We run heavy automated guided vehicles that carry steel coils, dies and machine frames between halls. We repair them ourselves, and a vehicle that stands still stops a line. We need a hydraulic lifting differential drive unit: two driven wheels on one axle line that move and steer the vehicle by the difference of their speeds, with a lift that raises the load. Several units share one vehicle, and each carries its part over uneven floors.

The unit bolts under the vehicle, which supplies oil, power from two servo drives, and control signals. These supplies do not turn with the wheels. Floors are dusty and often wet. Our fitters must be able to change worn tyres and leaking wheel seals with the unit in place. We need 120 units a year.

| Need | Target or limit |
|---|---|
| Load on the unit | 27,000 kg |
| Wheels | two, 550 mm diameter |
| Drive power and supply | 2 x 5 kW at 72 V |
| Speed with full load | at least 0.5 m/s |
| Ramp with full load | 2 % |
| Lift with full load | at least 80 mm, from 160 bar |
| Steering | at least 100 degrees each way |
| Floor falling away sideways | 2.5 degrees each way |
| Height, lowered | at most 800 mm |
| Circle swept when steering | at most 1,400 mm diameter |
| Ground clearance | at least 90 mm |
| Mass | at most 1,500 kg |
| Protection of electrical parts | IP65 |
| Vehicle's mounting face | twelve M16 screws on a 524 mm circle |
| Tyre and wheel seal | changed without removing the unit |

## Design

**What 27 tonnes asks of two wheels**

The load is 27,000 x 9.81 = 265 kN, or 132 kN on each wheel. On a 2 % ramp, with another 2 % assumed for rolling, the unit and its load need about 28,360 x 9.81 x 0.04 = 11.1 kN of push.

A 5 kW motor gives 23.9 N m at 2,000 rpm. A 100:1 reduction makes that 23.9 x 100 x 0.9 = 2,150 N m at the wheel, so two wheels push with 2 x 2,150 / 0.275 = 15.6 kN. The wheel turns at 20 rpm, which is 0.58 m/s.

**Where two long motors fit**

Motor, adapter and reducer are 327 + 60 + 197 = 584 mm long.

| Layout | Result |
|---|---|
| Motors on the axle line | 2 x 584 plus two 175 mm tyres is 1,518 mm: too wide for the 1,400 mm circle, with no room for a lift |
| Both motors behind the axle | 1,168 mm end to end, with 788 mm between the tyres |
| One motor in front, one behind | each passes the frame and has the full width |

The third layout is point-symmetric, so both gear cases are the same part.

The motor's axis lies 350 mm from the axle. Its body, 88 mm to each side, then clears the frame's pivot cap, which reaches 229 mm, by 33 mm. A single gear pair of 2.86:1 at that distance needs a wheel gear of 259 mm pitch radius, which leaves 16 mm to the floor before its case is drawn. An idler solves this. With module 4 and 21, 47 and 60 teeth, the largest tip diameter is 248 mm and the case clears the floor by 105 mm. The reducer adds 35:1, and 35 x 60/21 = 100.

The pinion takes 2,150 x 21/60 = 752 N m. The motor's torque through the reducer without losses is 837 N m, against a rating of 900. At twice the torque it is 1,673 against 1,800.

**Holding an overhung wheel**

The tyre's middle stands 254 mm outside the frame. Opposed tapered roller bearings carry the axle: 170 x 260 outside and 100 x 180 inside, at an estimated 202 and 64 kN.

Five M20 screws hold each drive to the frame. At 189 kN each and a friction of 0.15 they carry 142 kN against the wheel's 132. Where the floor falls 2.5 degrees, the load's line shifts by 345 x sin 2.5 = 15 mm and the lower wheel takes 132 x (1 + 15/481) = 136 kN. That margin is thin, so two dowels back them up. With the whole load on one wheel, friction leaves them 265 - 142 = 123 kN; they and their holes must be worked out for that, and may have to be harder or thicker. One dowel slips into a round hole and the other into a slot, so that cases, covers and frames stay interchangeable.

The tread is polyurethane rubber, 24 mm thick on an iron core. With the unit's own weight and a floor that falls 2.5 degrees it carries up to 143 kN. No rating for that is shown: its maker must confirm one, or the tread must grow wider. A core without its outer bowl would add about 100 kg per wheel and use up the mass margin.

**Keeping both wheels on the floor**

A fall of 2.5 degrees over the 963 mm track is 42 mm, more than a 24 mm tread can take up. The frame therefore rocks on two 80 mm pins under a saddle. Each bush carries 132 kN / (80 x 45) = 37 MPa of its 70. At its flange the pin sees 132 kN x 34 mm / 50,100 mm³ = 90 MPa.

Posts stop the rocking at 4 degrees, and a sensor halts travel at 3.

**A lift inside the steering bearing**

Cylinder and top flange are 492 mm tall. Standing on the slewing bearing, whose top is at 580 mm, they would reach 1,072 mm. Hung through it, they end at 702 mm.

At 160 bar, less 5 % for seals, a 140 mm bore lifts 234 kN and fails. A 160 mm bore lifts 306 kN. The stroke is 100 mm.

Hoses to the barrel's foot would have to pass a gap of (222 - 208)/2 = 7 mm in the saddle. The oil instead goes through the flange and down the drilled rod, so no hose crosses a joint. In travel a solenoid valve opens the cylinder to an accumulator on the vehicle, so that the units share the load on uneven floors; the buyer has yet to confirm that accumulator, and it must be sized.

A folding torque link stops the flange turning on the cylinder ring. The wheels can steer with 2 x 2,150/0.275 x 0.4815 = 7.5 kN m. Scrubbing on the spot takes about 2 x 0.5 x 132 kN x 0.139 m / 4 = 4.6 kN m, with an assumed friction of 0.5. Rolling at 2 % adds 265 x 0.02 x 0.4815 = 2.6, which makes 7.2. The unit's own weight brings that to 7.5, and the slewing bearing's friction comes on top. On these figures a turn on the spot therefore needs some of the motors' peak torque, given for seconds and only up to 105 degrees.

**Power across three moving joints**

The motor feeds cross the rocking, steering and lift joints in a loop that rolls round the bearing. There are 153 mm between its lower and upper faces. A 22 mm power cable would bend there at 65 mm, three diameters. Each feed is therefore split into eight leads of 6.5 and 7.5 mm, rated for a rolling bend of 7.5 diameters. The outer row bends at 73 mm, or 9.7 diameters.

**Pieces and how they are made**

| Pieces | Material | Process |
|---|---|---|
| Frame, saddle, wheel cores | ductile iron | sand-cast, then milled; hollow shapes at 120 to 240 a year |
| Gear cases, covers | S355 | milled from block and plate; every pocket opens to a face |
| Gears | 16MnCr5 | turned, hobbed, case-hardened |
| Axles, pins, rod | 42CrMo4 | turned, ground |
| Gland | 42CrMo4 | turned |
| Caps, seal carriers, spacers, washers | S355, C45, bronze | turned |
| Steering stop; stop posts | C45; 42CrMo4 | milled |
| Tread | polyurethane rubber | moulded round the core |
| Cylinder ring; top flange | 42CrMo4; C45 | milled from plate |
| Barrel; base and piston | S355; C45 | turned |
| Lugs, links | 42CrMo4 | milled, reamed |
| Motor adapters | aluminium 6061-T6 | milled, turned |
| Tray, bracket, guard, socket panel | S235 | laser-cut, bent where needed |
| Loop clamp, steering pinion | acetal | milled; turned and hobbed |

Motors, reducers, bearings, seals, valve block, sensors, sockets and cables are bought.

**Assembly and repair**

1. Each side drive is built and closed on the bench.
2. Cylinder, slewing bearing, flange and links are joined into a turret and bolted to the saddle.
3. The saddle is lowered into the frame, and its pins and caps go in from the ends.
4. Side drives, motors, cables and wheels follow.

A wheel comes off with twelve M16 screws. The seal carrier's smallest bore, 238 mm, then passes over the axle's 220 mm flange, so the seal is changed with only the wheel off and the oil drained. The cable loop's braided sleeve, not drawn yet, rubs on its neighbours and needs regular inspection.

**Check against the brief**

| Target | Verdict |
|---|---|
| 27,000 kg | missed for now: parts that carry it are still open, as listed below; to be proved by a load test once they are settled |
| 550 mm wheels; 2 x 5 kW, 72 V | met |
| 0.5 m/s | met, 0.58 |
| 2 % ramp | met, 15.6 kN against 11.1; rolling resistance to be tested |
| 80 mm lift from 160 bar | met, 100 mm with 306 kN |
| 100 degrees of steering | met, 120 to the switches; scrub on the spot to be tested |
| 2.5 degrees of side fall | met, 3 before travel halts |
| Height 800 mm | met, 702 |
| Swept circle 1,400 mm | met, 1,252 over the tyres' shoulders |
| Clearance 90 mm | met, 105 under the gear cases |
| 1,500 kg | to be weighed; the pieces add up to about 1,360 |
| IP65 | to be tested; the motors, steering encoder, steering switches, stroke sensor and valve block's electrical parts are bought to IP65, the boxes, plugs, sockets and rocking sensor to IP67 or better |
| Mounting face | met, twelve M16 threads on a 524 mm circle |
| Tyre and seal change | met, 238 mm bore over a 220 mm flange |

Weak spots, all still open:

- The torque link is meant for the wheels' rated 7.5 kN m at the steering stop, but not their peak of 15. Beyond 105 degrees the buyer must therefore set the servo drives to hold the wheels to rated torque and a fifth of their speed. The link's pins, bushes and lugs must be worked out for the 7.5.
- The whole load on one wheel gives 265 x 0.4815 = 128 kN m, and no moment rating is stated for the slewing bearing. Only the sensor's halt at 3 degrees guards against it. The bearing must be bought with a rating for 265 kN and 128 kN m together, and its screws worked out for both; a larger one may cost height and mass. The same moment passes through all parts from the saddle to the top flange, and bends the 140 mm rod at 128 kN m / 269,400 mm³ = 475 MPa, so these parts, the rod's guides and all their screws must be worked out for it too.
- The cylinder ring's hub is estimated at 269 MPa when braking. C45 yields at 305, which is too small a margin under a raised load, so the ring is made of tempered 42CrMo4, which yields above 500 MPa at this thickness but costs more to buy and mill. The estimate still needs a strain measurement.
- On the rocking stop the two inner rows of leads bend at 7.1 and 7.3 diameters, just under their rating. They must be bought for 7 diameters, or the loop made taller.

Open points, not yet in the model that follows:

- Slewing bearing, the other parts, guides and screws from saddle to top flange, treads, torque link, loop leads and dowels: these hold up its release.

design.py (build123d, millimetres) builds the pieces and their assembly, and ends with product, the parts list, where each made piece names the folder of its shop programs. Part 1 of 4:

FILE: design.py
"""Twin-wheel differential drive unit with hydraulic lift, for heavy guided vehicles: 550 mm wheels, 2 x 5 kW, 27 t."""

from math import acos, asin, atan2, cos, degrees, pi, radians, sin, sqrt, tan
from typing import NamedTuple

from build123d import *


# ---------------------------------------------------------------- holes and outlines

# All screws are class 12.9, tightened to their torque with thread locker.
# ISO 4762 screws: pitch, tap drill, clearance hole, counterbore, head diameter, key
SCREWS = {4: (0.7, 3.3, 4.5, 8, 7, 3), 5: (0.8, 4.2, 5.5, 10, 8.5, 4), 6: (1, 5, 6.6, 11, 10, 5), 8: (1.25, 6.8, 9, 15, 13, 6),
          10: (1.5, 8.5, 11, 18, 16, 8), 12: (1.75, 10.2, 13.5, 20, 18, 10), 16: (2, 14, 17.5, 26, 24, 14), 20: (2.5, 17.5, 22, 33, 30, 17)}
DRILL_POINT = 0.5 / tan(radians(59))  # length of a 118 degree point for each mm of diameter


class Holes(NamedTuple):
    """Like holes in one face: drilled to core x deep, then tapped, reamed or milled into a slot to d x depth, with a counterbore (sink) and a lead-in."""
    face: Plane
    spots: list
    kind: str
    d: float
    depth: float
    core: float
    deep: float
    through: bool = False
    sink: tuple = (0, 0)
    lead: float = 0
    pitch: float = 0
    slot: tuple = (0, 0)  # overall length, direction


def drilled(face, spots, d, depth, through=True, sink=(0, 0), lead=0):
    return Holes(face, spots, "drill", d, depth, d, depth, through, sink, lead)


def cleared(face, spots, screw, depth, sunk=0):
    return drilled(face, spots, SCREWS[screw][2], depth, sink=(SCREWS[screw][3] if sunk else 0, sunk))


def tapped(face, spots, d, depth, through=0, fine=0, lead=0):
    pitch, core = (fine, d - fine) if fine else SCREWS[d][:2]
    return Holes(face, spots, "tap", d, depth, core, through or depth + round(3 * pitch), bool(through), (0, 0), lead, pitch)


def reamed(face, spots, d, depth, through=False, spare=1):
    return Holes(face, spots, "ream", d, depth, d - (0.5 if d > 13 else 0.3), depth if through else depth + spare, through, (0, 0), 0.5)


def top(z):
    return Plane.XY.offset(z)


def under(z):
    """A face that looks down; its spots keep their x and have their y reversed (see flipped)."""
    return Plane((0, 0, z), x_dir=(1, 0, 0), z_dir=(0, 0, -1))


def swung(face, angle):
    return Plane(Rot(0, 0, angle) * face.location)


def flipped(spots):
    return [(x, -y) for x, y in spots]


def polar(r, angle):
    return (r * cos(radians(angle)), r * sin(radians(angle)))


def circle_of(count, pcd, start=0, about=(0, 0)):
    return [(about[0] + x, about[1] + y) for x, y in (polar(pcd / 2, start + 360 * k / count) for k in range(count))]


def both(*spots):
    """Each spot and its mirror image across the x axis."""
    return [(x, side * y) for x, y in spots for side in (1, -1)]


def broken(outline):
    """An outline of (r, z) corners; a third number chamfers that corner by so much."""
    points = []
    for before, corner, after in zip([outline[-1], *outline], outline, [*outline[1:], outline[0]]):
        at = Vector(*corner[:2])
        ways = [(Vector(*other[:2]) - at).normalized() * corner[2] for other in (before, after)] if len(corner) > 2 else [Vector()]
        points += [((at + way).X, (at + way).Y) for way in ways]
    return points


def half_section(outline, rounds=()):
    """The sketch of a turned outline; rounds are (r, z, radius)."""
    with BuildSketch(Plane.XZ) as section:
        Polygon(*broken(outline), align=None)
        for r, z, radius in rounds:
            fillet(section.vertices().sort_by_distance((r, z))[0], radius)
    return section.sketch


def sleeve(outer, inner, z0, z1, edge=0):
    """The outline of a plain ring with its four edges broken."""
    extra = (edge,) if edge else ()
    return [(inner / 2, z0, *extra), (outer / 2, z0, *extra), (outer / 2, z1, *extra), (inner / 2, z1, *extra)]


def groove(r, depth, z0, z1):
    """Four corners of a groove in a round face of radius r, met in the order z0, z1; depth is negative in an outside face."""
    return [(r, z0), (r + depth, z0), (r + depth, z1), (r, z1)]


def turned(outline, rounds=()):
    with BuildPart() as piece:
        revolve(half_section(outline, rounds), Axis.Z)
    return piece.part


def slot_cutter(h):
    """The room of one slot with its lead-in, and of the drilled hole that it is milled from."""
    length, direction = h.slot
    with BuildPart() as cutter:
        add(turned([(0, 0), (h.core / 2, 0), (h.core / 2, -h.deep), (0, -h.deep - (0 if h.through else h.core * DRILL_POINT))]))
        for wider, depth, taper in ((0, h.depth, 0), (2 * h.lead, h.lead, 45)):
            with BuildSketch():
                SlotOverall(length + wider, h.d + wider, rotation=direction)
            extrude(amount=-depth, taper=taper)
    return cutter.part


def sink_holes(*groups):
    """Cuts these Holes into the part that is being built."""
    for h in groups:
        mouth, floor = h.sink if h.sink[0] else (h.d, 0)
        wall = [(0, 0), (mouth / 2 + h.lead, 0), (mouth / 2, -h.lead), (mouth / 2, -floor), (h.d / 2, -floor)] if floor else [(0, 0), (h.d / 2 + h.lead, 0), (h.d / 2, -h.lead)]
        wall += [(h.d / 2, -h.depth), *([(h.core / 2, -h.depth), (h.core / 2, -h.deep)] if h.deep > h.depth or not h.through else [])]
        wall += [(0, -h.deep - (0 if h.through else h.core * DRILL_POINT))]
        cutter = slot_cutter(h) if h.kind == "slot" else turned(list(dict.fromkeys(wall)))
        with Locations(h.face), Locations(*h.spots):
            add(cutter, mode=Mode.SUBTRACT)


def seats(holes, lift=0):
    """Where the screws or pins of these Holes sit: on the counterbore's floor, or on the face."""
    return [holes.face.location * Pos(x, y, lift - holes.sink[1]) for x, y in holes.spots]


def threads_of(*groups):
    return [{"male": False, "d": h.d, "pitch": h.pitch, "from": tuple(at.position), "to": tuple((at * Pos(0, 0, -h.depth)).position)} for h in groups for at in seats(h)]


def thread(d, pitch, z0, z1, male=True):
    return [{"male": male, "d": d, "pitch": pitch, "from": [0, 0, z0], "to": [0, 0, z1]}]


def spur_teeth(module, teeth, backlash, points=5):
    """The sketch of a 20 degree involute spur gear, a tooth on +X."""
    pitch_r = module * teeth / 2
    base_r, root_r, tip_r = pitch_r * cos(radians(20)), pitch_r - 1.25 * module, pitch_r + module
    involute = lambda r: tan(acos(base_r / r)) - acos(base_r / r)
    half = lambda r: degrees((pi * module / 2 - backlash) / (2 * pitch_r) + involute(pitch_r) - involute(max(r, base_r)))
    foot_r, step = max(root_r, base_r), 360 / teeth
    rounded = foot_r - root_r > 0.4 * module  # the hob's tip rounds the root of a small gear
    root_half = step / 2 - degrees(0.19 * module / root_r) if rounded else half(root_r)
    radii = [foot_r + (tip_r - foot_r) * (k / (points - 1)) ** 1.5 for k in range(points)]
    with BuildLine() as tooth:
        for side in (-1, 1):
            flank = [polar(r, side * half(r)) for r in radii]
            Spline(*flank) if points > 2 else Line(*flank)
            if rounded:
                ThreePointArc(flank[0], polar(root_r + 0.15 * module, side * (step / 2 - degrees(0.43 * module / root_r))), polar(root_r, side * root_half))
            elif foot_r > root_r:
                Line(flank[0], polar(root_r, side * root_half))
        RadiusArc(polar(tip_r, -half(tip_r)), polar(tip_r, half(tip_r)), -tip_r)
        RadiusArc(polar(root_r, root_half), polar(root_r, step - root_half), -root_r)
    with BuildSketch() as gear:
        add(Face(Wire([edge.rotate(Axis.Z, k * step) for k in range(teeth) for edge in tooth.edges()])))
    return gear.sketch


# ---------------------------------------------------------------- main sizes (X along the axle, -Y to the front)

WHEEL_D, WHEEL_W, WHEEL_X = 550, 175, 394  # WHEEL_X: the tyres' inner sides
AXLE_Z = WHEEL_D / 2
FRAME_W, FRAME_L, FRAME_H, DECK_Z = 454, 434, 330, 445  # DECK_Z: top of frame and cases
PIVOT_Z = 345
SLEW_Z, SLEW_H = 530, 50
RING_Z = SLEW_Z + SLEW_H
FLANGE_Z, FLANGE_T, FLANGE_D = 648, 54, 562
ROCK, STEER, STEER_SWITCH, STROKE = 4, 132, 120, 100  # a stop from full steering speed takes 9 of the 12 degrees beyond the switches
LINK_TURN = -11.25  # the torque link stands between two screws of the cylinder ring
RATED_KG, SUPPLY_BAR = 27000, 160

# ---------------------------------------------------------------- side drive (X towards the motor, Y up, Z outward from the frame's side)

MODULE, PINION_TEETH, IDLER_TEETH, GEAR_TEETH, BACKLASH = 4, 21, 47, 60, 0.15  # 35:1 x 60/21 = 100:1
REDUCER_RATIO = 35
IDLER_X = MODULE * (GEAR_TEETH + IDLER_TEETH) / 2
MOTOR_X = IDLER_X + MODULE * (IDLER_TEETH + PINION_TEETH) / 2
GEAR_Z, GEAR_W = 45, 60

CASE_T, CASE_H, CASE_SHORT, CASE_LONG, CASE_R = 154, 340, 153, 440, 12
CASE_RIM, CASE_RIM_Z, COVER_T, COVER_BOSS_Z, COVER_R, COVER_PLAY = 10, 0.5, 25, 40, 18, 0.3  # the cover lies inside the rim, on flange sealant
ROOM_Z, ROOM_R, ROOM_HALF, ROOM_END, ROOM_CORNER, BOLT_BOSS_R = 110, 130, 122, 408, 27, 28  # the gear room
SUMP_Z, SUMP_X, SUMP_Y = 138, 225, 56  # pockets on both sides of the rib that carries idler and pinion
OUTER_BEARING, OUTER_BEARING_Z = (170, 260, 57, 43, 57), 116  # 32034 X: bore, outside, width, cup width, cone width; it carries 202 kN
INNER_BEARING, INNER_BEARING_Z = (100, 180, 49, 39, 46), 34  # 32220; it carries 64 kN and 75 kN of thrust
IDLER_BEARING = (40, 80, 23)  # NJ 2208
PINION_BEARING, PINION_BEARING_Z, PINION_FLOAT = (60, 95, 18), 116, 0.1  # NU 1012; its inner ring floats, as the reducer locates the shaft
OUTER_SHOULDER_D, INNER_SHOULDER_D, PINION_SHOULDER_D = 240, 162, 87  # the bearings' abutment sizes
TIGHT, SNUG = 0.045, 0.015  # wheel and idler bearings sit on n6 and in P7, the pinion's on k5
OUTER_CONE_D, INNER_CONE_D, PINION_SEAT_D, IDLER_SEAT_D = OUTER_BEARING[0] + TIGHT, INNER_BEARING[0] + TIGHT, PINION_BEARING[0] + SNUG, IDLER_BEARING[1] - TIGHT
PINION_CAP_D, PINION_CAP_T = 140, 12
REDUCER_PILOT_D = 130
COVER_BOSSES = [((0, 0), 200), ((IDLER_X, 0), 66)]
IDLER_PIN_Z = 12

CASE_BOLT_SPOTS = [*both((-116, 128), (116, 128)), (195, -128)]  # M20
COVER_SCREW_SPOTS = both((-126, 72), (-45, 144), (45, 144), (240, 141), (335, 141), (414, 141))  # M12
DOWEL_SPOTS, DOWEL_D, DOWEL_L = [(165, 141), (-78, -140)], 20, 70  # one dowel passes case, cover and frame
DOWEL_SLIP_D, DOWEL_SLOT_W, DOWEL_SLOT_L = DOWEL_D + 0.03, DOWEL_D + 0.05, 21  # an ISO 2338 m6 dowel is pressed into one piece, and slips into a hole or slot in the next
PLUG_Z, PLUG_YS, EYE_XS = 102, (65, -88), (-90, 377)
SEAL_SCREW_SPOTS = circle_of(8, 284, 22.5)
PINION_CAP_SPOTS = circle_of(4, 119, 45)
AXLE_CAP_SPOTS = circle_of(6, 204)
REDUCER_SPOTS = circle_of(4, 180, 45)


def slip_holes(face, spots, depth, through=False):
    return reamed(face, spots, DOWEL_D, depth, through)._replace(d=DOWEL_SLIP_D)


def dowel_seats(face, depth, through=False):
    """A hole for the first case dowel, and for the second a slot that points at the first."""
    hole, second = (slip_holes(face, [spot], depth, through) for spot in DOWEL_SPOTS)
    (x0, y0), (x1, y1) = DOWEL_SPOTS
    return [hole, second._replace(kind="slot", d=DOWEL_SLOT_W, slot=(DOWEL_SLOT_L, degrees(atan2(y0 - y1, x0 - x1))))]


CASE_BOLTS = cleared(top(CASE_T), CASE_BOLT_SPOTS, 20, CASE_T - COVER_T, 25)
CASE_OUTER_HOLES = [tapped(top(CASE_T), SEAL_SCREW_SPOTS, 8, 18),
                    tapped(top(CASE_T - PINION_CAP_T), [(MOTOR_X + x, y) for x, y in PINION_CAP_SPOTS], 6, 15)]
CASE_INNER_HOLES = [tapped(under(COVER_T), flipped(COVER_SCREW_SPOTS), 12, 22), reamed(under(COVER_T), flipped(DOWEL_SPOTS), DOWEL_D, 22)]
CASE_EYES = tapped(Plane((0, CASE_H / 2, PLUG_Z), x_dir=(1, 0, 0), z_dir=(0, 1, 0)), [(x, 0) for x in EYE_XS], 16, 24)  # for lifting eyes
CASE_PLUGS = [tapped(Plane((x, 0, PLUG_Z), x_dir=(0, 1, 0), z_dir=(x, 0, 0)), [(y, 0) for y in PLUG_YS], 16, 20, through, 1.5)
              for x, through in ((CASE_LONG, 36), (-CASE_SHORT, 68))]  # oil is filled to the upper plugs, above all bearings' centres
CASE_DRAIN = tapped(Plane((0, -CASE_H / 2, PLUG_Z - 4), x_dir=(1, 0, 0), z_dir=(0, -1, 0)), [(0, 0)], 16, 20, 44, 1.5)

COVER_BOLTS = cleared(top(COVER_T), CASE_BOLT_SPOTS, 20, COVER_T)
COVER_SCREWS = cleared(under(0), flipped(COVER_SCREW_SPOTS), 12, COVER_T, 13)
COVER_DOWEL_HOLE, COVER_DOWEL_SLOT = dowel_seats(top(COVER_T), COVER_T, True)
COVER_REDUCER_THREADS = tapped(under(0), [(MOTOR_X + x, y) for x, y in REDUCER_SPOTS], 10, 18.5)._replace(deep=21)  # blind, so that they hold the oil in
COVER_CAP_THREADS = tapped(under(0), AXLE_CAP_SPOTS, 8, 16)


def case_outline(inset, radius):
    with BuildSketch() as outline:
        with Locations(((CASE_LONG - CASE_SHORT) / 2, 0)):
            RectangleRounded(CASE_LONG + CASE_SHORT - 2 * inset, CASE_H - 2 * inset, radius)
    return outline.sketch


def gear_room():
    """Round the output gear, then straight to the pinion, with bosses for the frame bolts."""
    with BuildSketch() as room:
        Circle(ROOM_R)
        with Locations((ROOM_END / 2, 0)):
            RectangleRounded(ROOM_END, 2 * ROOM_HALF, ROOM_CORNER)
        with Locations(*[spot for spot in CASE_BOLT_SPOTS if spot[0] > 0]):
            Circle(BOLT_BOSS_R, mode=Mode.SUBTRACT)
        offset(amount=-ROOM_CORNER + 1)
        offset(amount=ROOM_CORNER - 1)
    return room.sketch


def sump_pockets():
    with BuildSketch() as pockets:
        with Locations(*both(((SUMP_X + ROOM_END) / 2, (ROOM_HALF + SUMP_Y) / 2))):
            RectangleRounded(ROOM_END - SUMP_X, ROOM_HALF - SUMP_Y, ROOM_CORNER)
    return pockets.sketch


def bore(*steps):
    """The section of a stepped bore: (diameter, z from, z to, lead-in at z from) from the mouth inward."""
    wall = []
    for d, z0, z1, lead in steps:
        wall += [(d / 2 + lead, z0), (d / 2, z0 + (lead if z1 > z0 else -lead)), (d / 2, z1)]
    return [(0, steps[0][1]), *dict.fromkeys(wall), (0, steps[-1][2])]


CASE_BORES = [((0, 0), [(OUTER_BEARING[1] - TIGHT, CASE_T, OUTER_BEARING_Z, 1), (OUTER_SHOULDER_D, OUTER_BEARING_Z, ROOM_Z, 0)]),
              ((IDLER_X, 0), [(IDLER_BEARING[0], CASE_T, ROOM_Z, 1)]),
              ((MOTOR_X, 0), [(PINION_CAP_D + 1, CASE_T, CASE_T - PINION_CAP_T, 0), (PINION_BEARING[1], CASE_T - PINION_CAP_T, PINION_BEARING_Z - PINION_FLOAT, 1),
                              (PINION_SHOULDER_D, PINION_BEARING_Z - PINION_FLOAT, ROOM_Z, 0)])]
COVER_BORES = [((0, 0), [(INNER_BEARING[1] - TIGHT, 0, INNER_BEARING_Z, 1), (INNER_SHOULDER_D, INNER_BEARING_Z, COVER_BOSS_Z, 0)]),
               ((IDLER_X, 0), [(IDLER_BEARING[0], COVER_BOSS_Z, IDLER_PIN_Z - 2, 1)]),
               ((MOTOR_X, 0), [(REDUCER_PILOT_D, 0, COVER_T, 1)])]


def sink_bores(bores):
    for spot, steps in bores:
        cutter = turned(bore(*steps))
        with Locations(spot):
            add(cutter, mode=Mode.SUBTRACT)


def make_gear_case():
    with BuildPart() as case:
        extrude(case_outline(0, CASE_R).moved(Pos(0, 0, CASE_RIM_Z)), CASE_T - CASE_RIM_Z)
        extrude(case_outline(CASE_RIM, COVER_R), COVER_T, mode=Mode.SUBTRACT)
        extrude(gear_room(), ROOM_Z, dir=(0, 0, 1), mode=Mode.SUBTRACT)
        extrude(sump_pockets(), SUMP_Z, mode=Mode.SUBTRACT)
        sink_bores(CASE_BORES)
        sink_holes(CASE_BOLTS, *CASE_OUTER_HOLES, *CASE_INNER_HOLES, CASE_EYES, *CASE_PLUGS, CASE_DRAIN)
    return case.part


def make_case_cover():
    with BuildPart() as cover:
        extrude(case_outline(CASE_RIM + COVER_PLAY, COVER_R), COVER_T)
        with BuildSketch(top(COVER_T)):
            for spot, d in COVER_BOSSES:
                with Locations(spot):
                    Circle(d / 2)
        extrude(amount=COVER_BOSS_Z - COVER_T)
        sink_bores(COVER_BORES)
        sink_holes(COVER_BOLTS, COVER_SCREWS, COVER_DOWEL_HOLE, COVER_DOWEL_SLOT, COVER_REDUCER_THREADS, COVER_CAP_THREADS)
    return cover.part


# Axle, from the lock nut's M100 x 2 thread to the wheel face: a 140 pilot and twelve M16 on a 184 circle. The seal runs on the flange's rim
GEAR_BORE, GEAR_END_Z, AXLE_SEAL_D, WHEEL_FACE_Z, WHEEL_PILOT_D, WHEEL_PILOT_L = 120, 114, 220, 212, 140, 18
GEAR_SEAT_D, GEAR_SEAT_Z, WHEEL_SEAT_D = GEAR_BORE + 0.08, GEAR_Z + 1, WHEEL_PILOT_D - 0.15  # the gear's press fit carries twice the peak torque
AXLE_FLANGE_Z, AXLE_TIP_Z, NUT_Z = OUTER_BEARING_Z + OUTER_BEARING[2], WHEEL_FACE_Z + WHEEL_PILOT_L, INNER_BEARING_Z - INNER_BEARING[2]
LOCK_NUT_D, LOCK_NUT_H, AXLE_RELIEF_D, AXLE_RELIEF_Z = 130, 20, 96.6, (NUT_Z - 3, NUT_Z + 2)
AXLE_END_Z, AXLE_HOLLOW_D, AXLE_HOLLOW_Z = NUT_Z - LOCK_NUT_H - 1, 100, 150
SHOULDER_FILLET, CONE_FILLET = 4, 2.5  # bending is 45 MPa at most, at the gear's shoulder
WHEEL_SPOTS = circle_of(12, 184)
AXLE = [(0, AXLE_END_Z), (INNER_BEARING[0] / 2, AXLE_END_Z, 1.5), *groove(INNER_BEARING[0] / 2, (AXLE_RELIEF_D - INNER_BEARING[0]) / 2, *AXLE_RELIEF_Z)[:3],
        (INNER_CONE_D / 2, AXLE_RELIEF_Z[1]), (INNER_CONE_D / 2, GEAR_SEAT_Z), (GEAR_SEAT_D / 2, GEAR_SEAT_Z, 1), (GEAR_SEAT_D / 2, GEAR_END_Z),
        (OUTER_CONE_D / 2, GEAR_END_Z, 1), (OUTER_CONE_D / 2, AXLE_FLANGE_Z), (AXLE_SEAL_D / 2, AXLE_FLANGE_Z, 1), (AXLE_SEAL_D / 2, WHEEL_FACE_Z, 2),
        (WHEEL_SEAT_D / 2, WHEEL_FACE_Z), (WHEEL_SEAT_D / 2, AXLE_TIP_Z, 1), (AXLE_HOLLOW_D / 2, AXLE_TIP_Z, 1), (AXLE_HOLLOW_D / 2, AXLE_HOLLOW_Z, 3), (0, AXLE_HOLLOW_Z)]
AXLE_ROUNDS = [(INNER_CONE_D / 2, GEAR_SEAT_Z, SHOULDER_FILLET), (GEAR_SEAT_D / 2, GEAR_END_Z, SHOULDER_FILLET), (OUTER_CONE_D / 2, AXLE_FLANGE_Z, CONE_FILLET)]
AXLE_THREADS = tapped(top(WHEEL_FACE_Z), WHEEL_SPOTS, 16, 26)
AXLE_KEY, AXLE_KEY_Z, AXLE_KEY_FLOOR, GEAR_KEYWAY_TO = (32, 18, 56), 76, 49, 67.4  # two keys DIN 6885 A 32 x 18 back the press fit up


def make_axle():
    with BuildPart() as axle:
        revolve(half_section(AXLE, AXLE_ROUNDS), Axis.Z)
        for side in (1, -1):
            with BuildSketch(Plane((side * AXLE_KEY_FLOOR, 0, AXLE_KEY_Z), x_dir=(0, 0, 1), z_dir=(side, 0, 0))):
                SlotOverall(AXLE_KEY[2], AXLE_KEY[0])
            extrude(amount=AXLE_KEY[1], mode=Mode.SUBTRACT)
        sink_holes(AXLE_THREADS)
    return axle.part


def tip_d(teeth, module=MODULE):
    return module * (teeth + 2)


# Gear blanks
GEAR_HUB_D = 160
GEAR = [(GEAR_BORE / 2, 0, 1), (tip_d(GEAR_TEETH) / 2, 0, 1), (tip_d(GEAR_TEETH) / 2, GEAR_W, 1), (GEAR_HUB_D / 2, GEAR_W), (GEAR_HUB_D / 2, GEAR_END_Z - GEAR_Z, 1),
        (GEAR_BORE / 2, GEAR_END_Z - GEAR_Z, SHOULDER_FILLET)]
GEAR_HOLES = drilled(top(GEAR_W), circle_of(12, 186, 15), 20, GEAR_W)
IDLER_RIB_D = 72
IDLER = [(IDLER_SEAT_D / 2, 0, 1), (tip_d(IDLER_TEETH) / 2, 0, 1), (tip_d(IDLER_TEETH) / 2, GEAR_W, 1), (IDLER_SEAT_D / 2, GEAR_W, 1), (IDLER_SEAT_D / 2, GEAR_W - IDLER_BEARING[2]),
         (IDLER_RIB_D / 2, GEAR_W - IDLER_BEARING[2]), (IDLER_RIB_D / 2, IDLER_BEARING[2]), (IDLER_SEAT_D / 2, IDLER_BEARING[2])]
IDLER_HOLES = drilled(top(GEAR_W), circle_of(6, 128), 24, GEAR_W)
PINION_Z, PINION_BORE, PINION_HUB_D, PINION_FACE, PINION_L = 30, 36, 68, (13, 77), 104
SPLINE_TEETH, SPLINE_ROOT_D, SPLINE_MEAN_D, SPLINE_TIP_D, SPLINE_HUB_D, SPLINE_PLAY = 18, 35.2, 37.8, 39.6, 40.4, 0.04  # DIN 5480 40 x 2 x 18; 45 MPa on its flanks at peak torque
PINION = [(PINION_BORE / 2, 0, 1), (PINION_HUB_D / 2, 0, 1), (PINION_HUB_D / 2, PINION_FACE[0]), (tip_d(PINION_TEETH) / 2, PINION_FACE[0], 1), (tip_d(PINION_TEETH) / 2, PINION_FACE[1], 1),
          (PINION_HUB_D / 2, PINION_FACE[1]), (PINION_HUB_D / 2, PINION_BEARING_Z - PINION_Z), (PINION_SEAT_D / 2, PINION_BEARING_Z - PINION_Z), (PINION_SEAT_D / 2, PINION_L, 1), (PINION_BORE / 2, PINION_L, 1)]


def cut_teeth(module, teeth, backlash, z0, z1):
    """Takes the tooth gaps out of the blank that is being built."""
    with BuildSketch() as gaps:
        Circle(tip_d(teeth, module) / 2 + 1)
        add(spur_teeth(module, teeth, backlash), mode=Mode.SUBTRACT)
    extrude(gaps.sketch.moved(Pos(0, 0, z0)), z1 - z0, dir=(0, 0, 1), mode=Mode.SUBTRACT)


def spline(tip_d, play=0):
    """The section of the reducer's splined shaft, or of its hole; the 30 degree flanks are straight."""
    half = lambda d: pi * SPLINE_MEAN_D / SPLINE_TEETH / 4 + play / 2 - (d - SPLINE_MEAN_D) / 2 * tan(radians(30))
    tooth = [Vector(d / 2, side * half(d)) for d, side in ((SPLINE_ROOT_D, -1), (tip_d, -1), (tip_d, 1), (SPLINE_ROOT_D, 1))]
    return [tuple(corner.rotate(Axis.Z, 360 * k / SPLINE_TEETH))[:2] for k in range(SPLINE_TEETH) for corner in tooth]


def make_output_gear():
    with BuildPart() as gear:
        revolve(half_section(GEAR), Axis.Z)
        cut_teeth(MODULE, GEAR_TEETH, BACKLASH, 0, GEAR_W)
        with BuildSketch():
            Rectangle(2 * GEAR_KEYWAY_TO, AXLE_KEY[0])
        extrude(amount=GEAR_END_Z - GEAR_Z, mode=Mode.SUBTRACT)
        sink_holes(GEAR_HOLES)
    return gear.part


def make_idler_gear():
    with BuildPart() as gear:
        revolve(half_section(IDLER), Axis.Z)
        cut_teeth(MODULE, IDLER_TEETH, BACKLASH, 0, GEAR_W)
        sink_holes(IDLER_HOLES)
    return gear.part


def make_pinion():
    with BuildPart() as gear:
        revolve(half_section(PINION), Axis.Z)
        cut_teeth(MODULE, PINION_TEETH, BACKLASH, *PINION_FACE)
        with BuildSketch():
            Polygon(*spline(SPLINE_HUB_D, SPLINE_PLAY), align=None)
        extrude(amount=PINION_L, mode=Mode.SUBTRACT)
    return gear.part


# Small turned pieces of the side drive
IDLER_PIN_L = CASE_T - IDLER_PIN_Z
IDLER_PIN_SLIP_D, IDLER_PIN_PRESS_D, IDLER_PIN_PRESS_Z = 39.97, 40.05, ROOM_Z - IDLER_PIN_Z + 2
IDLER_PIN = [(0, 0), (IDLER_PIN_SLIP_D / 2, 0, 1), (IDLER_PIN_SLIP_D / 2, IDLER_PIN_PRESS_Z), (IDLER_PIN_PRESS_D / 2, IDLER_PIN_PRESS_Z), (IDLER_PIN_PRESS_D / 2, IDLER_PIN_L, 1), (0, IDLER_PIN_L)]
IDLER_PLAY = 0.2  # at each end
IDLER_WASHER = sleeve(52, 40.2, 0, GEAR_Z - COVER_BOSS_Z - IDLER_PLAY, 0.5)
IDLER_SPACER = sleeve(52, 40.2, 0, GEAR_W - 2 * IDLER_BEARING[2], 0.5)
SPACER_L, SPACER_BORE, SPACER_NOSE_D, SPACER_D, SPACER_COLLAR_T = GEAR_Z - NUT_Z - INNER_BEARING[4], 100.2, 114, 140, 5.5  # ground to set the bearings' preload; its nose clears the cage
AXLE_SPACER = [(SPACER_BORE / 2, 0, 0.5), (SPACER_NOSE_D / 2, 0, 0.5), (SPACER_NOSE_D / 2, SPACER_L - SPACER_COLLAR_T), (SPACER_D / 2, SPACER_L - SPACER_COLLAR_T, 0.5), (SPACER_D / 2, SPACER_L, 0.5),
               (SPACER_BORE / 2, SPACER_L, SHOULDER_FILLET)]
END_WASHER_T = 8
END_WASHER = [(6.75, 0), (33, 0, 0.5), (33, END_WASHER_T, 0.5), (13.45, END_WASHER_T), (6.75, END_WASHER_T - 6.7)]  # countersunk for ISO 10642 M12
CAP_CORD, CAP_GROOVE_DEPTH, CAP_GROOVE_Z, CAP_STEP_W = 2.5, 1.9, (-5.2, -1.8), 5  # each cap has an O-ring
CUP_ROOM = OUTER_BEARING_Z + OUTER_BEARING[3] - CASE_T + 0.5  # both cups stand 5 out of their seats


def cup_socket(bearing, clear_d):
    """The inside of a cap that is centred on a cup, from the bore that clears the cage to the joint face; the O-ring lies in the last step."""
    r = bearing[1] / 2 + 0.05
    return [(clear_d / 2, CUP_ROOM), (r, CUP_ROOM), (r, CAP_GROOVE_DEPTH, 0.3), (r + CAP_STEP_W, CAP_GROOVE_DEPTH), (r + CAP_STEP_W, 0)]


PINION_CAP_SPIGOT, PINION_CAP_R = CASE_T - PINION_CAP_T - PINION_BEARING_Z - PINION_BEARING[2] - PINION_FLOAT, PINION_BEARING[1] / 2 - 0.05
PINION_CAP = [(0, 2), (PINION_SHOULDER_D / 2, 2), (PINION_SHOULDER_D / 2, -PINION_CAP_SPIGOT), (PINION_CAP_R, -PINION_CAP_SPIGOT, 1), *groove(PINION_CAP_R, -CAP_GROOVE_DEPTH, *CAP_GROOVE_Z), (PINION_CAP_R, 0),
              (PINION_CAP_D / 2, 0, 0.5), (PINION_CAP_D / 2, PINION_CAP_T, 1), (0, PINION_CAP_T)]
PINION_CAP_SCREWS = cleared(top(PINION_CAP_T), PINION_CAP_SPOTS, 6, PINION_CAP_T, 6.5)
# The carrier passes over the axle's flange, so that the seal is changed with only the wheel off
AXLE_SEAL, SEAL_Z, SEAL_LIP_D, SEAL_LIP_T, SEAL_CARRIER_D, SEAL_CARRIER_T, SEAL_NOSE_D = (AXLE_SEAL_D, 250, 15), 27, 238, 3, 304, 13, 264
SEAL_CARRIER_H = SEAL_Z + AXLE_SEAL[2]
SEAL_CARRIER = [*cup_socket(OUTER_BEARING, AXLE_SEAL[1]), (SEAL_CARRIER_D / 2, 0, 0.5), (SEAL_CARRIER_D / 2, SEAL_CARRIER_T, 1), (SEAL_NOSE_D / 2, SEAL_CARRIER_T), (SEAL_NOSE_D / 2, SEAL_CARRIER_H, 1),
                (AXLE_SEAL[1] / 2, SEAL_CARRIER_H, 1), *groove(AXLE_SEAL[1] / 2, (SEAL_LIP_D - AXLE_SEAL[1]) / 2, SEAL_Z, SEAL_Z - SEAL_LIP_T)]
SEAL_CARRIER_SCREWS = cleared(top(SEAL_CARRIER_T), SEAL_SCREW_SPOTS, 8, SEAL_CARRIER_T, 8.5)
AXLE_CAP_D, AXLE_CAP_T, AXLE_CAP_BORE, AXLE_CAP_DOME_D, AXLE_CAP_FLOOR, AXLE_CAP_H = 226, 27, 172, 184, 2 - AXLE_END_Z, 7 - AXLE_END_Z  # its outside is the pilot of the case in the frame
AXLE_CAP = [(0, AXLE_CAP_FLOOR), (AXLE_CAP_BORE / 2, AXLE_CAP_FLOOR), *cup_socket(INNER_BEARING, AXLE_CAP_BORE), (AXLE_CAP_D / 2 - 0.1, 0, 0.5), (AXLE_CAP_D / 2 - 0.1, AXLE_CAP_T, 2),
            (AXLE_CAP_DOME_D / 2, AXLE_CAP_T), (AXLE_CAP_DOME_D / 2, AXLE_CAP_H, 2), (0, AXLE_CAP_H)]
AXLE_CAP_SCREWS = cleared(top(AXLE_CAP_T), AXLE_CAP_SPOTS, 8, AXLE_CAP_T, 10)


def turned_and_drilled(outline, *holes, rounds=()):
    with BuildPart() as piece:
        revolve(half_section(outline, rounds), Axis.Z)
        sink_holes(*holes)
    return piece.part


def make_idler_pin():
    return turned(IDLER_PIN)


def make_idler_washer():
    return turned(IDLER_WASHER)


def make_idler_spacer():
    return turned(IDLER_SPACER)


def make_axle_spacer():
    return turned(AXLE_SPACER)


def make_end_washer():
    return turned(END_WASHER)


def make_pinion_cap():
    return turned_and_drilled(PINION_CAP, PINION_CAP_SCREWS)


def make_seal_carrier():
    return turned_and_drilled(SEAL_CARRIER, SEAL_CARRIER_SCREWS)


def make_axle_cap():
    return turned_and_drilled(AXLE_CAP, AXLE_CAP_SCREWS)


# ---------------------------------------------------------------- wheel (Z outward from the tyre's inner side)

WHEEL_Z = WHEEL_X - FRAME_W / 2
SHOULDER_R, TREAD_INNER_R, CORE_FACE_Z = 18, 180, 3
TREAD_T, FLANK_T, TREAD_OUTER_R, RIM_INNER_R, RIM_BEVEL, WEB_Z, RECESS_R, BOLT_PAD_R, BOLT_PAD_T = 24, 15, 234, 218, 5, 58, 135, 140, 27
CORE_SEAT_Z = WHEEL_FACE_Z - WHEEL_Z
BOLT_PAD_Z = CORE_SEAT_Z + BOLT_PAD_T
RIM_R, DRAFT = WHEEL_D / 2 - TREAD_T, tan(radians(1.5))
RIM = [(TREAD_INNER_R, CORE_FACE_Z), (TREAD_INNER_R + 1, FLANK_T), (RIM_R - RIM_BEVEL, FLANK_T), (RIM_R, FLANK_T + RIM_BEVEL),
       (RIM_R, WHEEL_W - FLANK_T - RIM_BEVEL), (RIM_R - RIM_BEVEL, WHEEL_W - FLANK_T), (TREAD_OUTER_R + 1, WHEEL_W - FLANK_T), (TREAD_OUTER_R, WHEEL_W - CORE_FACE_Z)]
RIM_ROUNDS = [(*RIM[1], 3), (*RIM[2], 6), (*RIM[5], 6), (*RIM[6], 3)]
BOWL = [(RIM_INNER_R + 4, WHEEL_W - CORE_FACE_Z), (RIM_INNER_R, WEB_Z), (BOLT_PAD_R + BOLT_PAD_Z - WEB_Z, WEB_Z), (BOLT_PAD_R, BOLT_PAD_Z)]
BOWL_ROUNDS = [(*BOWL[1], 14)]
CORE = [*RIM, *BOWL, (WHEEL_PILOT_D / 2, BOLT_PAD_Z), (WHEEL_PILOT_D / 2, CORE_SEAT_Z, 1), (RECESS_R, CORE_SEAT_Z), (RECESS_R, CORE_FACE_Z, 1)]
CORE_BOLTS = cleared(top(BOLT_PAD_Z), WHEEL_SPOTS, 16, BOLT_PAD_T)
CORE_WINDOWS = drilled(under(CORE_FACE_Z), flipped(circle_of(5, 316, 108)), 36, BOLT_PAD_Z - CORE_FACE_Z, lead=2)
TREAD = [(TREAD_INNER_R + 3, 0), (WHEEL_D / 2, 0), (WHEEL_D / 2, WHEEL_W), (TREAD_OUTER_R + 3, WHEEL_W), *RIM[::-1]]
TREAD_ROUNDS = [(*TREAD[1], SHOULDER_R), (*TREAD[2], SHOULDER_R)]


def make_wheel_core():
    with BuildPart() as core:
        revolve(half_section(CORE, RIM_ROUNDS + BOWL_ROUNDS), Axis.Z)
        sink_holes(CORE_BOLTS, CORE_WINDOWS)
    return core.part


def make_tread():
    return turned(TREAD, TREAD_ROUNDS + RIM_ROUNDS)


# ---------------------------------------------------------------- reducer, adapter and motor (Z towards the case from each one's front face)

REDUCER_L, REDUCER_D, REDUCER_FLANGE, REDUCER_FLANGE_T, REDUCER_REAR_L = 197, 163, 145, 14, 25
REDUCER_SHAFT_END = PINION_Z + PINION_L - 2
ADAPTER_L, ADAPTER_SIDE, ADAPTER_CORNER, ADAPTER_BORE, ADAPTER_FACE_R, ADAPTER_CONE = 60, 166, 3, 80, 70, 25
MOTOR_PILOT_D, MOTOR_PILOT_H, MOTOR_SHAFT_D, MOTOR_SHAFT_L, MOTOR_SPOTS = 114.3, 3.2, 35, 79, circle_of(4, 200, 45)  # the 180 servo frame: 114.3 pilot, 200 bolt circle, 35 shaft
MOTOR_FLANGE, MOTOR_FLANGE_T, MOTOR_SIDE, MOTOR_BODY_END, MOTOR_CAP_END, MOTOR_L, ENCODER_COVER = 176, 18, 164, 281, 293, 327, 100
FIN_PITCH, FIN_GAP, FIN_COUNT, MOTOR_NOTCH, FIN_BAND, PLATE_BAND = 7.5, 3.5, 15, 22, 10, 35  # a plain band runs along each side, a wider one on top under the rating plate
POWER_PLUG, SIGNAL_PLUG = (42, 34, 56), (20, 15, 34)  # coupling ring, socket, length
POWER_OUTLET = Plane((-46, -117, -105), z_dir=(-1, 0, 0))  # the motor's keyed sockets face the frame: an elbow under its body
SIGNAL_OUTLET = Plane((-ENCODER_COVER / 2 - 4, -20, -310), z_dir=(-1, 0, 0))  # and a small one on the encoder's cover
ELBOW_L, ELBOW_BEVEL, SOCKET_L = 52, 28, 14
ADAPTER_SPOTS = circle_of(6, 98)

REDUCER_SCREWS = cleared(under(-REDUCER_FLANGE_T), REDUCER_SPOTS, 10, REDUCER_FLANGE_T)
REDUCER_THREADS = tapped(under(-REDUCER_L), ADAPTER_SPOTS, 8, 18)
SHAFT_THREAD = tapped(top(REDUCER_SHAFT_END), [(0, 0)], 12, 28)
ADAPTER_CORNER_R = ADAPTER_SIDE / sqrt(2) + 3
ADAPTER = [(ADAPTER_BORE / 2, 0, 1), (ADAPTER_FACE_R, 0), (ADAPTER_CORNER_R, -(ADAPTER_CORNER_R - ADAPTER_FACE_R) * tan(radians(ADAPTER_CONE))), (ADAPTER_CORNER_R, -ADAPTER_L),
           (MOTOR_PILOT_D / 2 + 0.02, -ADAPTER_L, 0.5), (MOTOR_PILOT_D / 2 + 0.02, -ADAPTER_L + 4), (ADAPTER_BORE / 2, -ADAPTER_L + 4)]
ADAPTER_SCREWS = cleared(under(-ADAPTER_L + 4), ADAPTER_SPOTS, 8, ADAPTER_L - 4, 36)
ADAPTER_THREADS = tapped(under(-ADAPTER_L), MOTOR_SPOTS, 12, 25)
ADAPTER_PORT = tapped(Plane((0, ADAPTER_SIDE / 2, -30), x_dir=(1, 0, 0), z_dir=(0, 1, 0)), [(0, 0)], 20, 14, 46, 1.5)  # the key reaches the hub's set screw here
HUB_THREAD = tapped(Plane((0, 30, -REDUCER_L - 30), x_dir=(1, 0, 0), z_dir=(0, 1, 0)), [(0, 0)], 10, 14, 14)
MOTOR_SCREWS = cleared(under(-MOTOR_FLANGE_T), MOTOR_SPOTS, 12, MOTOR_FLANGE_T)


def square(side, corner=0, notch=0):
    """A square with chamfered or scooped corners."""
    with BuildSketch() as outline:
        Rectangle(side, side)
        if corner:
            chamfer(outline.vertices(), corner)
        if notch:
            with GridLocations(side, side, 2, 2):
                RectangleRounded(2 * notch, 2 * notch, notch / 2.2, mode=Mode.SUBTRACT)
    return outline.sketch


def socket_shell(d):
    """The shell of a round socket, with its key."""
    with BuildPart() as shell:
        with BuildSketch():
            Circle(d / 2)
            Circle(d * 0.4, mode=Mode.SUBTRACT)
            with Locations((0, d * 0.4)):
                Rectangle(d / 8, d / 8)
        extrude(amount=SOCKET_L)
    return shell.part


def make_motor_adapter():
    with BuildPart() as adapter:
        revolve(half_section(ADAPTER), Axis.Z)
        extrude(square(ADAPTER_SIDE, ADAPTER_CORNER), -ADAPTER_L, mode=Mode.INTERSECT)
        sink_holes(ADAPTER_SCREWS, ADAPTER_THREADS, ADAPTER_PORT)
    return adapter.part


def make_reducer_housing():
    rear = REDUCER_REAR_L - REDUCER_L
    with BuildPart() as housing:
        extrude(square(REDUCER_FLANGE, 2), -REDUCER_FLANGE_T)
        revolve(half_section([(0, 14), (REDUCER_PILOT_D / 2 - 0.02, 14, 1), (REDUCER_PILOT_D / 2 - 0.02, 9.5), (REDUCER_PILOT_D / 2 - 2, 9.5), (REDUCER_PILOT_D / 2 - 2, 6), (REDUCER_PILOT_D / 2 - 0.02, 6),
                              (REDUCER_PILOT_D / 2 - 0.02, 0), (69, 0), (69, -32), (76, -38), (76, -50), (REDUCER_D / 2, -63), (REDUCER_D / 2, rear), (79.5, rear), (79.5, -REDUCER_L, 1),
                              (ADAPTER_BORE / 2 - 0.02, -REDUCER_L), (ADAPTER_BORE / 2 - 0.02, -REDUCER_L - 5, 0.5), (0, -REDUCER_L - 5)], [(REDUCER_D / 2, -63, 30)]), Axis.Z)
        revolve(half_section(bore((55.1, 14, -60, 0), (126, -60, rear, 0), (60.1, rear, -REDUCER_L - 5, 0))), Axis.Z, mode=Mode.SUBTRACT)
        with BuildSketch(top(rear)):  # scallops for the rear cover's tie screws
            with PolarLocations(78, 8, 22.5):
                Circle(8.5)
        extrude(amount=-REDUCER_REAR_L, mode=Mode.SUBTRACT)
        with BuildSketch(top(rear)):
            with PolarLocations(74.5, 8, 22.5):
                Circle(4)
        extrude(amount=-18)
        sink_holes(REDUCER_SCREWS, REDUCER_THREADS)
    return housing.part


def planet_stage(z0, z1, planet_d):
    """A carrier plate with three planets, their teeth left off."""
    with BuildPart() as stage:
        with Locations((0, 0, z0)):
            Cylinder(58, 14, align=(Align.CENTER, Align.CENTER, Align.MAX))
        with BuildSketch(top(z0 - 14)):
            with PolarLocations(62 - planet_d / 2, 3):
                Circle(planet_d / 2)
        extrude(amount=z1 - z0 + 14)
    return stage.part


def make_reducer_output():
    with BuildPart() as shaft:
        revolve(half_section([(0, PINION_Z), (27.5, PINION_Z), (27.5, -61), (0, -61)]), Axis.Z)
        add(planet_stage(-60.5, -118, 49))
        with BuildSketch(top(PINION_Z)):
            Polygon(*spline(SPLINE_TIP_D), align=None)
        extrude(amount=REDUCER_SHAFT_END - PINION_Z)
        sink_holes(SHAFT_THREAD)
    return shaft.part


def make_reducer_input():
    """The sun shaft with its first stage and the hub for the motor's keyed shaft."""
    mouth = -REDUCER_L - ADAPTER_L + 10
    with BuildPart() as hub:
        revolve(half_section([(0, -75.5), (12, -75.5), (12, -119.5), (30, -119.5), (30, mouth, 1), (MOTOR_SHAFT_D / 2, mouth, 1), (MOTOR_SHAFT_D / 2, -176), (0, -176)]), Axis.Z)
        add(planet_stage(-119, -171, 53))
        with Locations((0, 0, mouth)):
            Box(20.8, 10, -176 - mouth, align=(Align.MIN, Align.CENTER, Align.MIN), mode=Mode.SUBTRACT)
        sink_holes(HUB_THREAD)
    return hub.part

def make_motor_housing():
    with BuildPart() as motor:
        extrude(square(MOTOR_FLANGE, 3), -MOTOR_FLANGE_T)
        Cylinder(MOTOR_PILOT_D / 2, MOTOR_PILOT_H, align=(Align.CENTER, Align.CENTER, Align.MIN))
        with BuildSketch(top(-MOTOR_FLANGE_T)):  # the finned extrusion
            add(square(MOTOR_SIDE, notch=MOTOR_NOTCH))
            for across in (FIN_PITCH * k for k in range(FIN_COUNT // 2 + 1)):
                with Locations(*[Rot(0, 0, turn) * Pos(MOTOR_SIDE / 2, y) for turn in (0, 90, 180, 270) for y in {across, -across} if across > (PLATE_BAND if turn == 90 else FIN_BAND)]):
                    Rectangle(2 * min(MOTOR_SIDE / 2 - sqrt(80 ** 2 - across ** 2), 8), FIN_GAP, mode=Mode.SUBTRACT)
        extrude(amount=MOTOR_FLANGE_T - MOTOR_BODY_END)
        extrude(square(MOTOR_SIDE + 2, notch=MOTOR_NOTCH).moved(Pos(0, 0, -MOTOR_BODY_END)), MOTOR_BODY_END - MOTOR_CAP_END)
        extrude(square(ENCODER_COVER, notch=11).moved(Pos(0, 0, -MOTOR_CAP_END)), MOTOR_CAP_END - MOTOR_L)
        with BuildSketch(top(-212)) as terminals:  # raised terminal housing of the brake
            with Locations((0, MOTOR_SIDE / 2 + 8)):
                Rectangle(70, 22)
            chamfer(terminals.vertices().group_by(Axis.Y)[-1], 9)
        extrude(amount=-34)
        with Locations(Plane((0, ENCODER_COVER / 2, -310), z_dir=(0, 1, 0))):  # vent
            add(make_hexagon_part(18, 12, [(0, 0), (8, 0), (8, 20), (0, 20)]))
        elbow, half = POWER_OUTLET.origin, POWER_PLUG[0] / 2
        with BuildSketch(top(elbow.Z)) as side:
            with Locations((elbow.X, elbow.Y - half)):
                Rectangle(ELBOW_L, half - elbow.Y - MOTOR_SIDE / 2 + 8, align=Align.MIN)
            chamfer(side.vertices().sort_by_distance((elbow.X + ELBOW_L, elbow.Y - half))[0], ELBOW_BEVEL)
        extrude(amount=half, both=True)
        with Locations(SIGNAL_OUTLET):
            Box(SIGNAL_PLUG[0], SIGNAL_PLUG[0], 4, align=(Align.CENTER, Align.CENTER, Align.MAX))
        for outlet, plug in ((POWER_OUTLET, POWER_PLUG), (SIGNAL_OUTLET, SIGNAL_PLUG)):
            with Locations(outlet):
                add(socket_shell(plug[1]))
        revolve(half_section(bore((40.1, MOTOR_PILOT_H, -22, 0), (140, -22, -200, 0), (40.1, -200, -212, 0), (130, -212, -272, 0), (20.1, -272, -MOTOR_CAP_END, 0), (70, -MOTOR_CAP_END, 5 - MOTOR_L, 0))), Axis.Z, mode=Mode.SUBTRACT)
        sink_holes(MOTOR_SCREWS)
    return motor.part


def make_motor_stator():
    return turned([(45, -48), (49, -48), (49, -26, 4), (66, -26, 4), (66, -48), (70, -48), (70, -174), (66, -174), (66, -196, 4), (49, -196, 4), (49, -174), (45, -174)])  # stack and winding heads


def make_motor_brake():
    return turned([(22, -212), (65, -212), (65, -268, 2), (22, -268), (22, -230), (56, -230), (56, -222), (22, -222)])  # coil body and armature round the disc


def make_motor_encoder():
    return turned(sleeve(56, 10.1, -MOTOR_CAP_END - 25, -MOTOR_CAP_END))


def make_motor_rotor():
    with BuildPart() as rotor:
        revolve(half_section([(0, MOTOR_SHAFT_L), (MOTOR_SHAFT_D / 2, MOTOR_SHAFT_L, 1), (MOTOR_SHAFT_D / 2, 4), (20, 4), (20, -22.2), (25, -22.2), (25, -48), (44, -48), (44, -174), (25, -174), (25, -199.8), (20, -199.8),
                              (20, -222.3), (54, -222.3), (54, -229.7), (20, -229.7), (20, -270), (10, -270), (10, -MOTOR_CAP_END + 1), (5, -MOTOR_CAP_END + 1), (5, -316), (0, -316)]), Axis.Z)
        with BuildSketch(Plane((12.5, 0, 45), x_dir=(0, 0, 1), z_dir=(1, 0, 0))):  # its key, DIN 6885 A 10 x 8
            SlotOverall(56, 10)
        extrude(amount=8)
    return rotor.part


# ---------------------------------------------------------------- centre frame (origin in its middle) and rocking pivot (Z outward from the saddle's boss)

FRAME_Z = DECK_Z - FRAME_H / 2
WINDOW_W, WINDOW_L, WINDOW_R, WINDOW_DRAFT = 366, 338, 8, 1  # at the parting; it opens towards top and bottom
PIVOT_CAP_D, PIVOT_CAP_T, PIVOT_CAP_SUNK, PIVOT_CAP_SPOTS = 188, 22, 10, circle_of(8, 153)
PIVOT_BORE, PIN_D, PIN_FLANGE_D, PIN_FLANGE_T, PIN_SPIGOT_L, BOSS_Y, THRUST_T = 130, 80, 126, 17, 32, 146, 5
BUSH_D, BUSH_L, PIVOT_SEAL = 85, 50, (PIN_D, 88, 4)  # an ISO 3547 wrapped bush, at 37 of its 70 MPa, behind a lip seal
PIN_SPOTS = circle_of(12, 103, 30)
DECK_SPOTS = both((208, 116), (-208, 116))
POWER_CABLE_D, TRUNK_D, SIGNAL_CABLE_D, LEAD_D, CLIP_T, CLIP_TAB = 22, 10, 8, 5, 1, 7.3
NOTCH_X, NOTCH_W, NOTCH_H, NOTCH_Y, NOTCH_R = 132, 96, 55, 193, 25  # each motor's cables are laid into an open notch under an end wall, well rounded as that edge is in tension
POWER_LOW_X, POWER_LOW_Z = REDUCER_L + ADAPTER_L - POWER_OUTLET.origin.Z - FRAME_W / 2, AXLE_Z + POWER_OUTLET.origin.Y
TRAY_SPOTS, SIGNAL_CLIP_SPOTS = ([(x, 195) for x in xs] for xs in ((-200, -116, 116, 200), (-94, 94)))


def clip_loop(cable_d):
    """The middle of a P-clip's loop, from its screw."""
    r = cable_d / 2 + 0.2 + CLIP_T
    return (r + CLIP_TAB, 0, r)


END_FACES = [Plane((0, side * FRAME_L / 2, PIVOT_Z - FRAME_Z), x_dir=(-side, 0, 0), z_dir=(0, side, 0)) for side in (1, -1)]  # rear, front
SIDE_FACES = [Plane((side * FRAME_W / 2, 0, AXLE_Z - FRAME_Z), x_dir=(0, side, 0), z_dir=(side, 0, 0)) for side in (1, -1)]
END_WALL, SIDE_WALL = (FRAME_L - WINDOW_L) / 2, (FRAME_W - WINDOW_W) / 2
FRAME_END_BORE = [(PIVOT_CAP_D + 0.5, 0, -PIVOT_CAP_SUNK, 0), (PIVOT_BORE, -PIVOT_CAP_SUNK, -END_WALL, 1)]
FRAME_SIDE_BORE = [(AXLE_CAP_D, 0, -SIDE_WALL, 1)]
FRAME_CAP_THREADS = [tapped(face.offset(-PIVOT_CAP_SUNK), PIVOT_CAP_SPOTS, 12, 25, END_WALL - PIVOT_CAP_SUNK) for face in END_FACES]
FRAME_BOLT_THREADS = [tapped(face, CASE_BOLT_SPOTS[:4], 20, 36, SIDE_WALL) for face in SIDE_FACES]
FRAME_SIDE_HOLES = [[tapped(face, CASE_BOLT_SPOTS[4:], 20, 36), *dowel_seats(face, 24)] for face in SIDE_FACES]
FRAME_TRAY_THREADS = tapped(top(FRAME_H / 2), TRAY_SPOTS, 8, 18)
FRAME_TRAY_RELIEFS = drilled(top(FRAME_H / 2), SIGNAL_CLIP_SPOTS, 7, 4, False)  # for the tips of two screws in the tray
FRAME_DECK_THREADS = tapped(top(FRAME_H / 2), DECK_SPOTS, 20, 16, lead=1)  # for the chocks that hold the saddle level in transport
FRAME_CLIP_THREADS = tapped(under(NOTCH_H - FRAME_H / 2), [(side * (POWER_LOW_X - clip_loop(POWER_CABLE_D)[0]), side * NOTCH_Y) for side in (1, -1)], 5, 10)


def frame_window(reach=FRAME_H / 2):
    with BuildPart() as window:
        with BuildSketch():
            RectangleRounded(WINDOW_W, WINDOW_L, WINDOW_R)
        extrude(amount=reach, taper=-WINDOW_DRAFT, both=True)
    return window.part


def cable_notches():
    with BuildPart() as notches:
        with BuildSketch(top(NOTCH_H - FRAME_H / 2)):
            with Locations((NOTCH_X, -NOTCH_Y), (-NOTCH_X, NOTCH_Y)):
                Rectangle(NOTCH_W, 2 * END_WALL)
        extrude(amount=-NOTCH_H, taper=-2 * WINDOW_DRAFT)
        fillet(notches.edges().filter_by(Axis.Y).group_by(Axis.Z)[-1], NOTCH_R)
    return notches.part


def make_centre_frame():
    with BuildPart() as frame:
        Box(FRAME_W, FRAME_L, FRAME_H)
        add([frame_window(), cable_notches()], mode=Mode.SUBTRACT)
        for faces, steps in ((END_FACES, FRAME_END_BORE), (SIDE_FACES, FRAME_SIDE_BORE)):
            cutter = turned(bore(*steps))
            with Locations(*faces):
                add(cutter, mode=Mode.SUBTRACT)
        sink_holes(*FRAME_CAP_THREADS, *sum(FRAME_SIDE_HOLES, []), *FRAME_BOLT_THREADS, FRAME_TRAY_THREADS, FRAME_TRAY_RELIEFS, FRAME_DECK_THREADS, FRAME_CLIP_THREADS)
    return frame.part


END_PLAY = 0.2  # at each end; the thrust washers are faced to give it
CAP_NOSE_Z = PIN_FLANGE_T + THRUST_T + END_PLAY
CAP_SEAT_Z = FRAME_L / 2 - PIVOT_CAP_SUNK - BOSS_Y
BUSH_Z = CAP_NOSE_Z + PIVOT_SEAL[2]
CAP_FLOOR_Z = BUSH_Z + BUSH_L + 0.5
PIVOT_CAP = [(0, CAP_FLOOR_Z), (BUSH_D / 2, CAP_FLOOR_Z), (BUSH_D / 2, BUSH_Z, 0.5), (PIVOT_SEAL[1] / 2, BUSH_Z), (PIVOT_SEAL[1] / 2, CAP_NOSE_Z, 0.5), (PIVOT_BORE / 2 - 0.025, CAP_NOSE_Z, 1),
             (PIVOT_BORE / 2 - 0.025, CAP_SEAT_Z), (PIVOT_CAP_D / 2, CAP_SEAT_Z, 0.5), (PIVOT_CAP_D / 2, CAP_SEAT_Z + PIVOT_CAP_T, 2), (0, CAP_SEAT_Z + PIVOT_CAP_T)]
PIVOT_CAP_SCREWS = cleared(top(CAP_SEAT_Z + PIVOT_CAP_T), PIVOT_CAP_SPOTS, 12, PIVOT_CAP_T, 13)
GREASE_THREAD = tapped(top(CAP_SEAT_Z + PIVOT_CAP_T), [(0, -28)], 8, CAP_SEAT_Z + PIVOT_CAP_T - CAP_FLOOR_Z, CAP_SEAT_Z + PIVOT_CAP_T - CAP_FLOOR_Z, 1)
# Grease goes from the cap along the pin's axis and out at its loaded underside, into a groove round the middle of the bush
JOURNAL_R, PIN_END_Z, GREASE_Z, GREASE_WAY_D, GREASE_GROOVE_DEPTH = PIN_D / 2 - 0.05, CAP_FLOOR_Z - 1, BUSH_Z + BUSH_L / 2, 4, 1.5
GREASE_GROOVE_Z = (GREASE_Z - 2.5, GREASE_Z + 2.5)
PIVOT_PIN = [(0, -PIN_SPIGOT_L), (PIN_D / 2 - 0.02, -PIN_SPIGOT_L, 1), (PIN_D / 2 - 0.02, 0), (PIN_FLANGE_D / 2, 0, 0.5), (PIN_FLANGE_D / 2, PIN_FLANGE_T, 0.5), (JOURNAL_R, PIN_FLANGE_T),
             *groove(JOURNAL_R, -GREASE_GROOVE_DEPTH, *GREASE_GROOVE_Z), (JOURNAL_R, PIN_END_Z, 1.5), (0, PIN_END_Z)]
PIN_SCREWS = cleared(top(PIN_FLANGE_T), PIN_SPOTS, 10, PIN_FLANGE_T, 10.5)
PIN_GREASE_WAYS = [drilled(top(PIN_END_Z), [(0, 0)], 2 * GREASE_WAY_D, PIN_END_Z - GREASE_Z + GREASE_WAY_D, False),
                   drilled(Plane((0, -JOURNAL_R, GREASE_Z), z_dir=(0, -1, 0)), [(0, 0)], GREASE_WAY_D, JOURNAL_R - 1)]
THRUST_WASHER = sleeve(PIN_FLANGE_D, PIN_D + 0.5, 0, THRUST_T, 0.5)


def make_pivot_cap():
    return turned_and_drilled(PIVOT_CAP, PIVOT_CAP_SCREWS, GREASE_THREAD)


def make_pivot_pin():
    return turned_and_drilled(PIVOT_PIN, PIN_SCREWS, *PIN_GREASE_WAYS)


def make_thrust_washer():
    return turned(THRUST_WASHER)


# ---------------------------------------------------------------- saddle (origin on the pivot axis) and steering

SADDLE_D, SADDLE_T, EAR_T = 590, 26, 7
SADDLE_TOP = SLEW_Z - PIVOT_Z
SADDLE_UNDER = SADDLE_TOP - SADDLE_T
EAR = [(150, 230), (163, 252), (204, 246), (225, 230), (243, 160), (200, 150)]  # one of four thin ears on the table's rim
SLEW_BORE, SLEW_RACE_D, SLEW_PILOT_H, SLEW_STEP, SLEW_BAND_D, SLEW_BAND_H = 430, 510, 4, 7, 610, 8
STEER_MODULE, SLEW_TEETH, STEER_TEETH, STEER_BACKLASH = 2, 310, 31, 0.1
SADDLE_BORE, TUBE_R, TUBE_END, BOSS_W, HAUNCH_R, HAUNCH_H, SHELF_R, SHELF_H = 222, 136, -72, 136, 166, 36, 172, 3
POST_X, POST_W, POST_L, POST_BLANK_H, POST_GRIP = 201, 34, 140, 47, 22  # with the whole load on one wheel, a post lands on the deck at 145 MPa
POST_SPOTS = both((0, 45))
POST_H = SADDLE_UNDER - (DECK_Z - PIVOT_Z) / cos(radians(ROCK)) - POST_X * tan(radians(ROCK))  # in the middle of its sloping face
NOSE_W, NOSE_REACH, STOP_R, STOP_W, STOP_H = 50, 210, 194, 36, 38  # a nose on the cylinder ring meets the ends of an arc on the saddle
STOP_SCREW_SPOTS, STOP_DOWEL_SPOTS = ([polar(STOP_R, 270 + turn) for turn in turns] for turns in ((-30, -10, 10, 30), (-20, 20)))
STOP_DOWEL_L, STOP_DOWEL_SUNK = 45, 20
STOP_DOWEL_POSITION = 0.03  # both dowels take the blow, so all their holes are round and closely placed
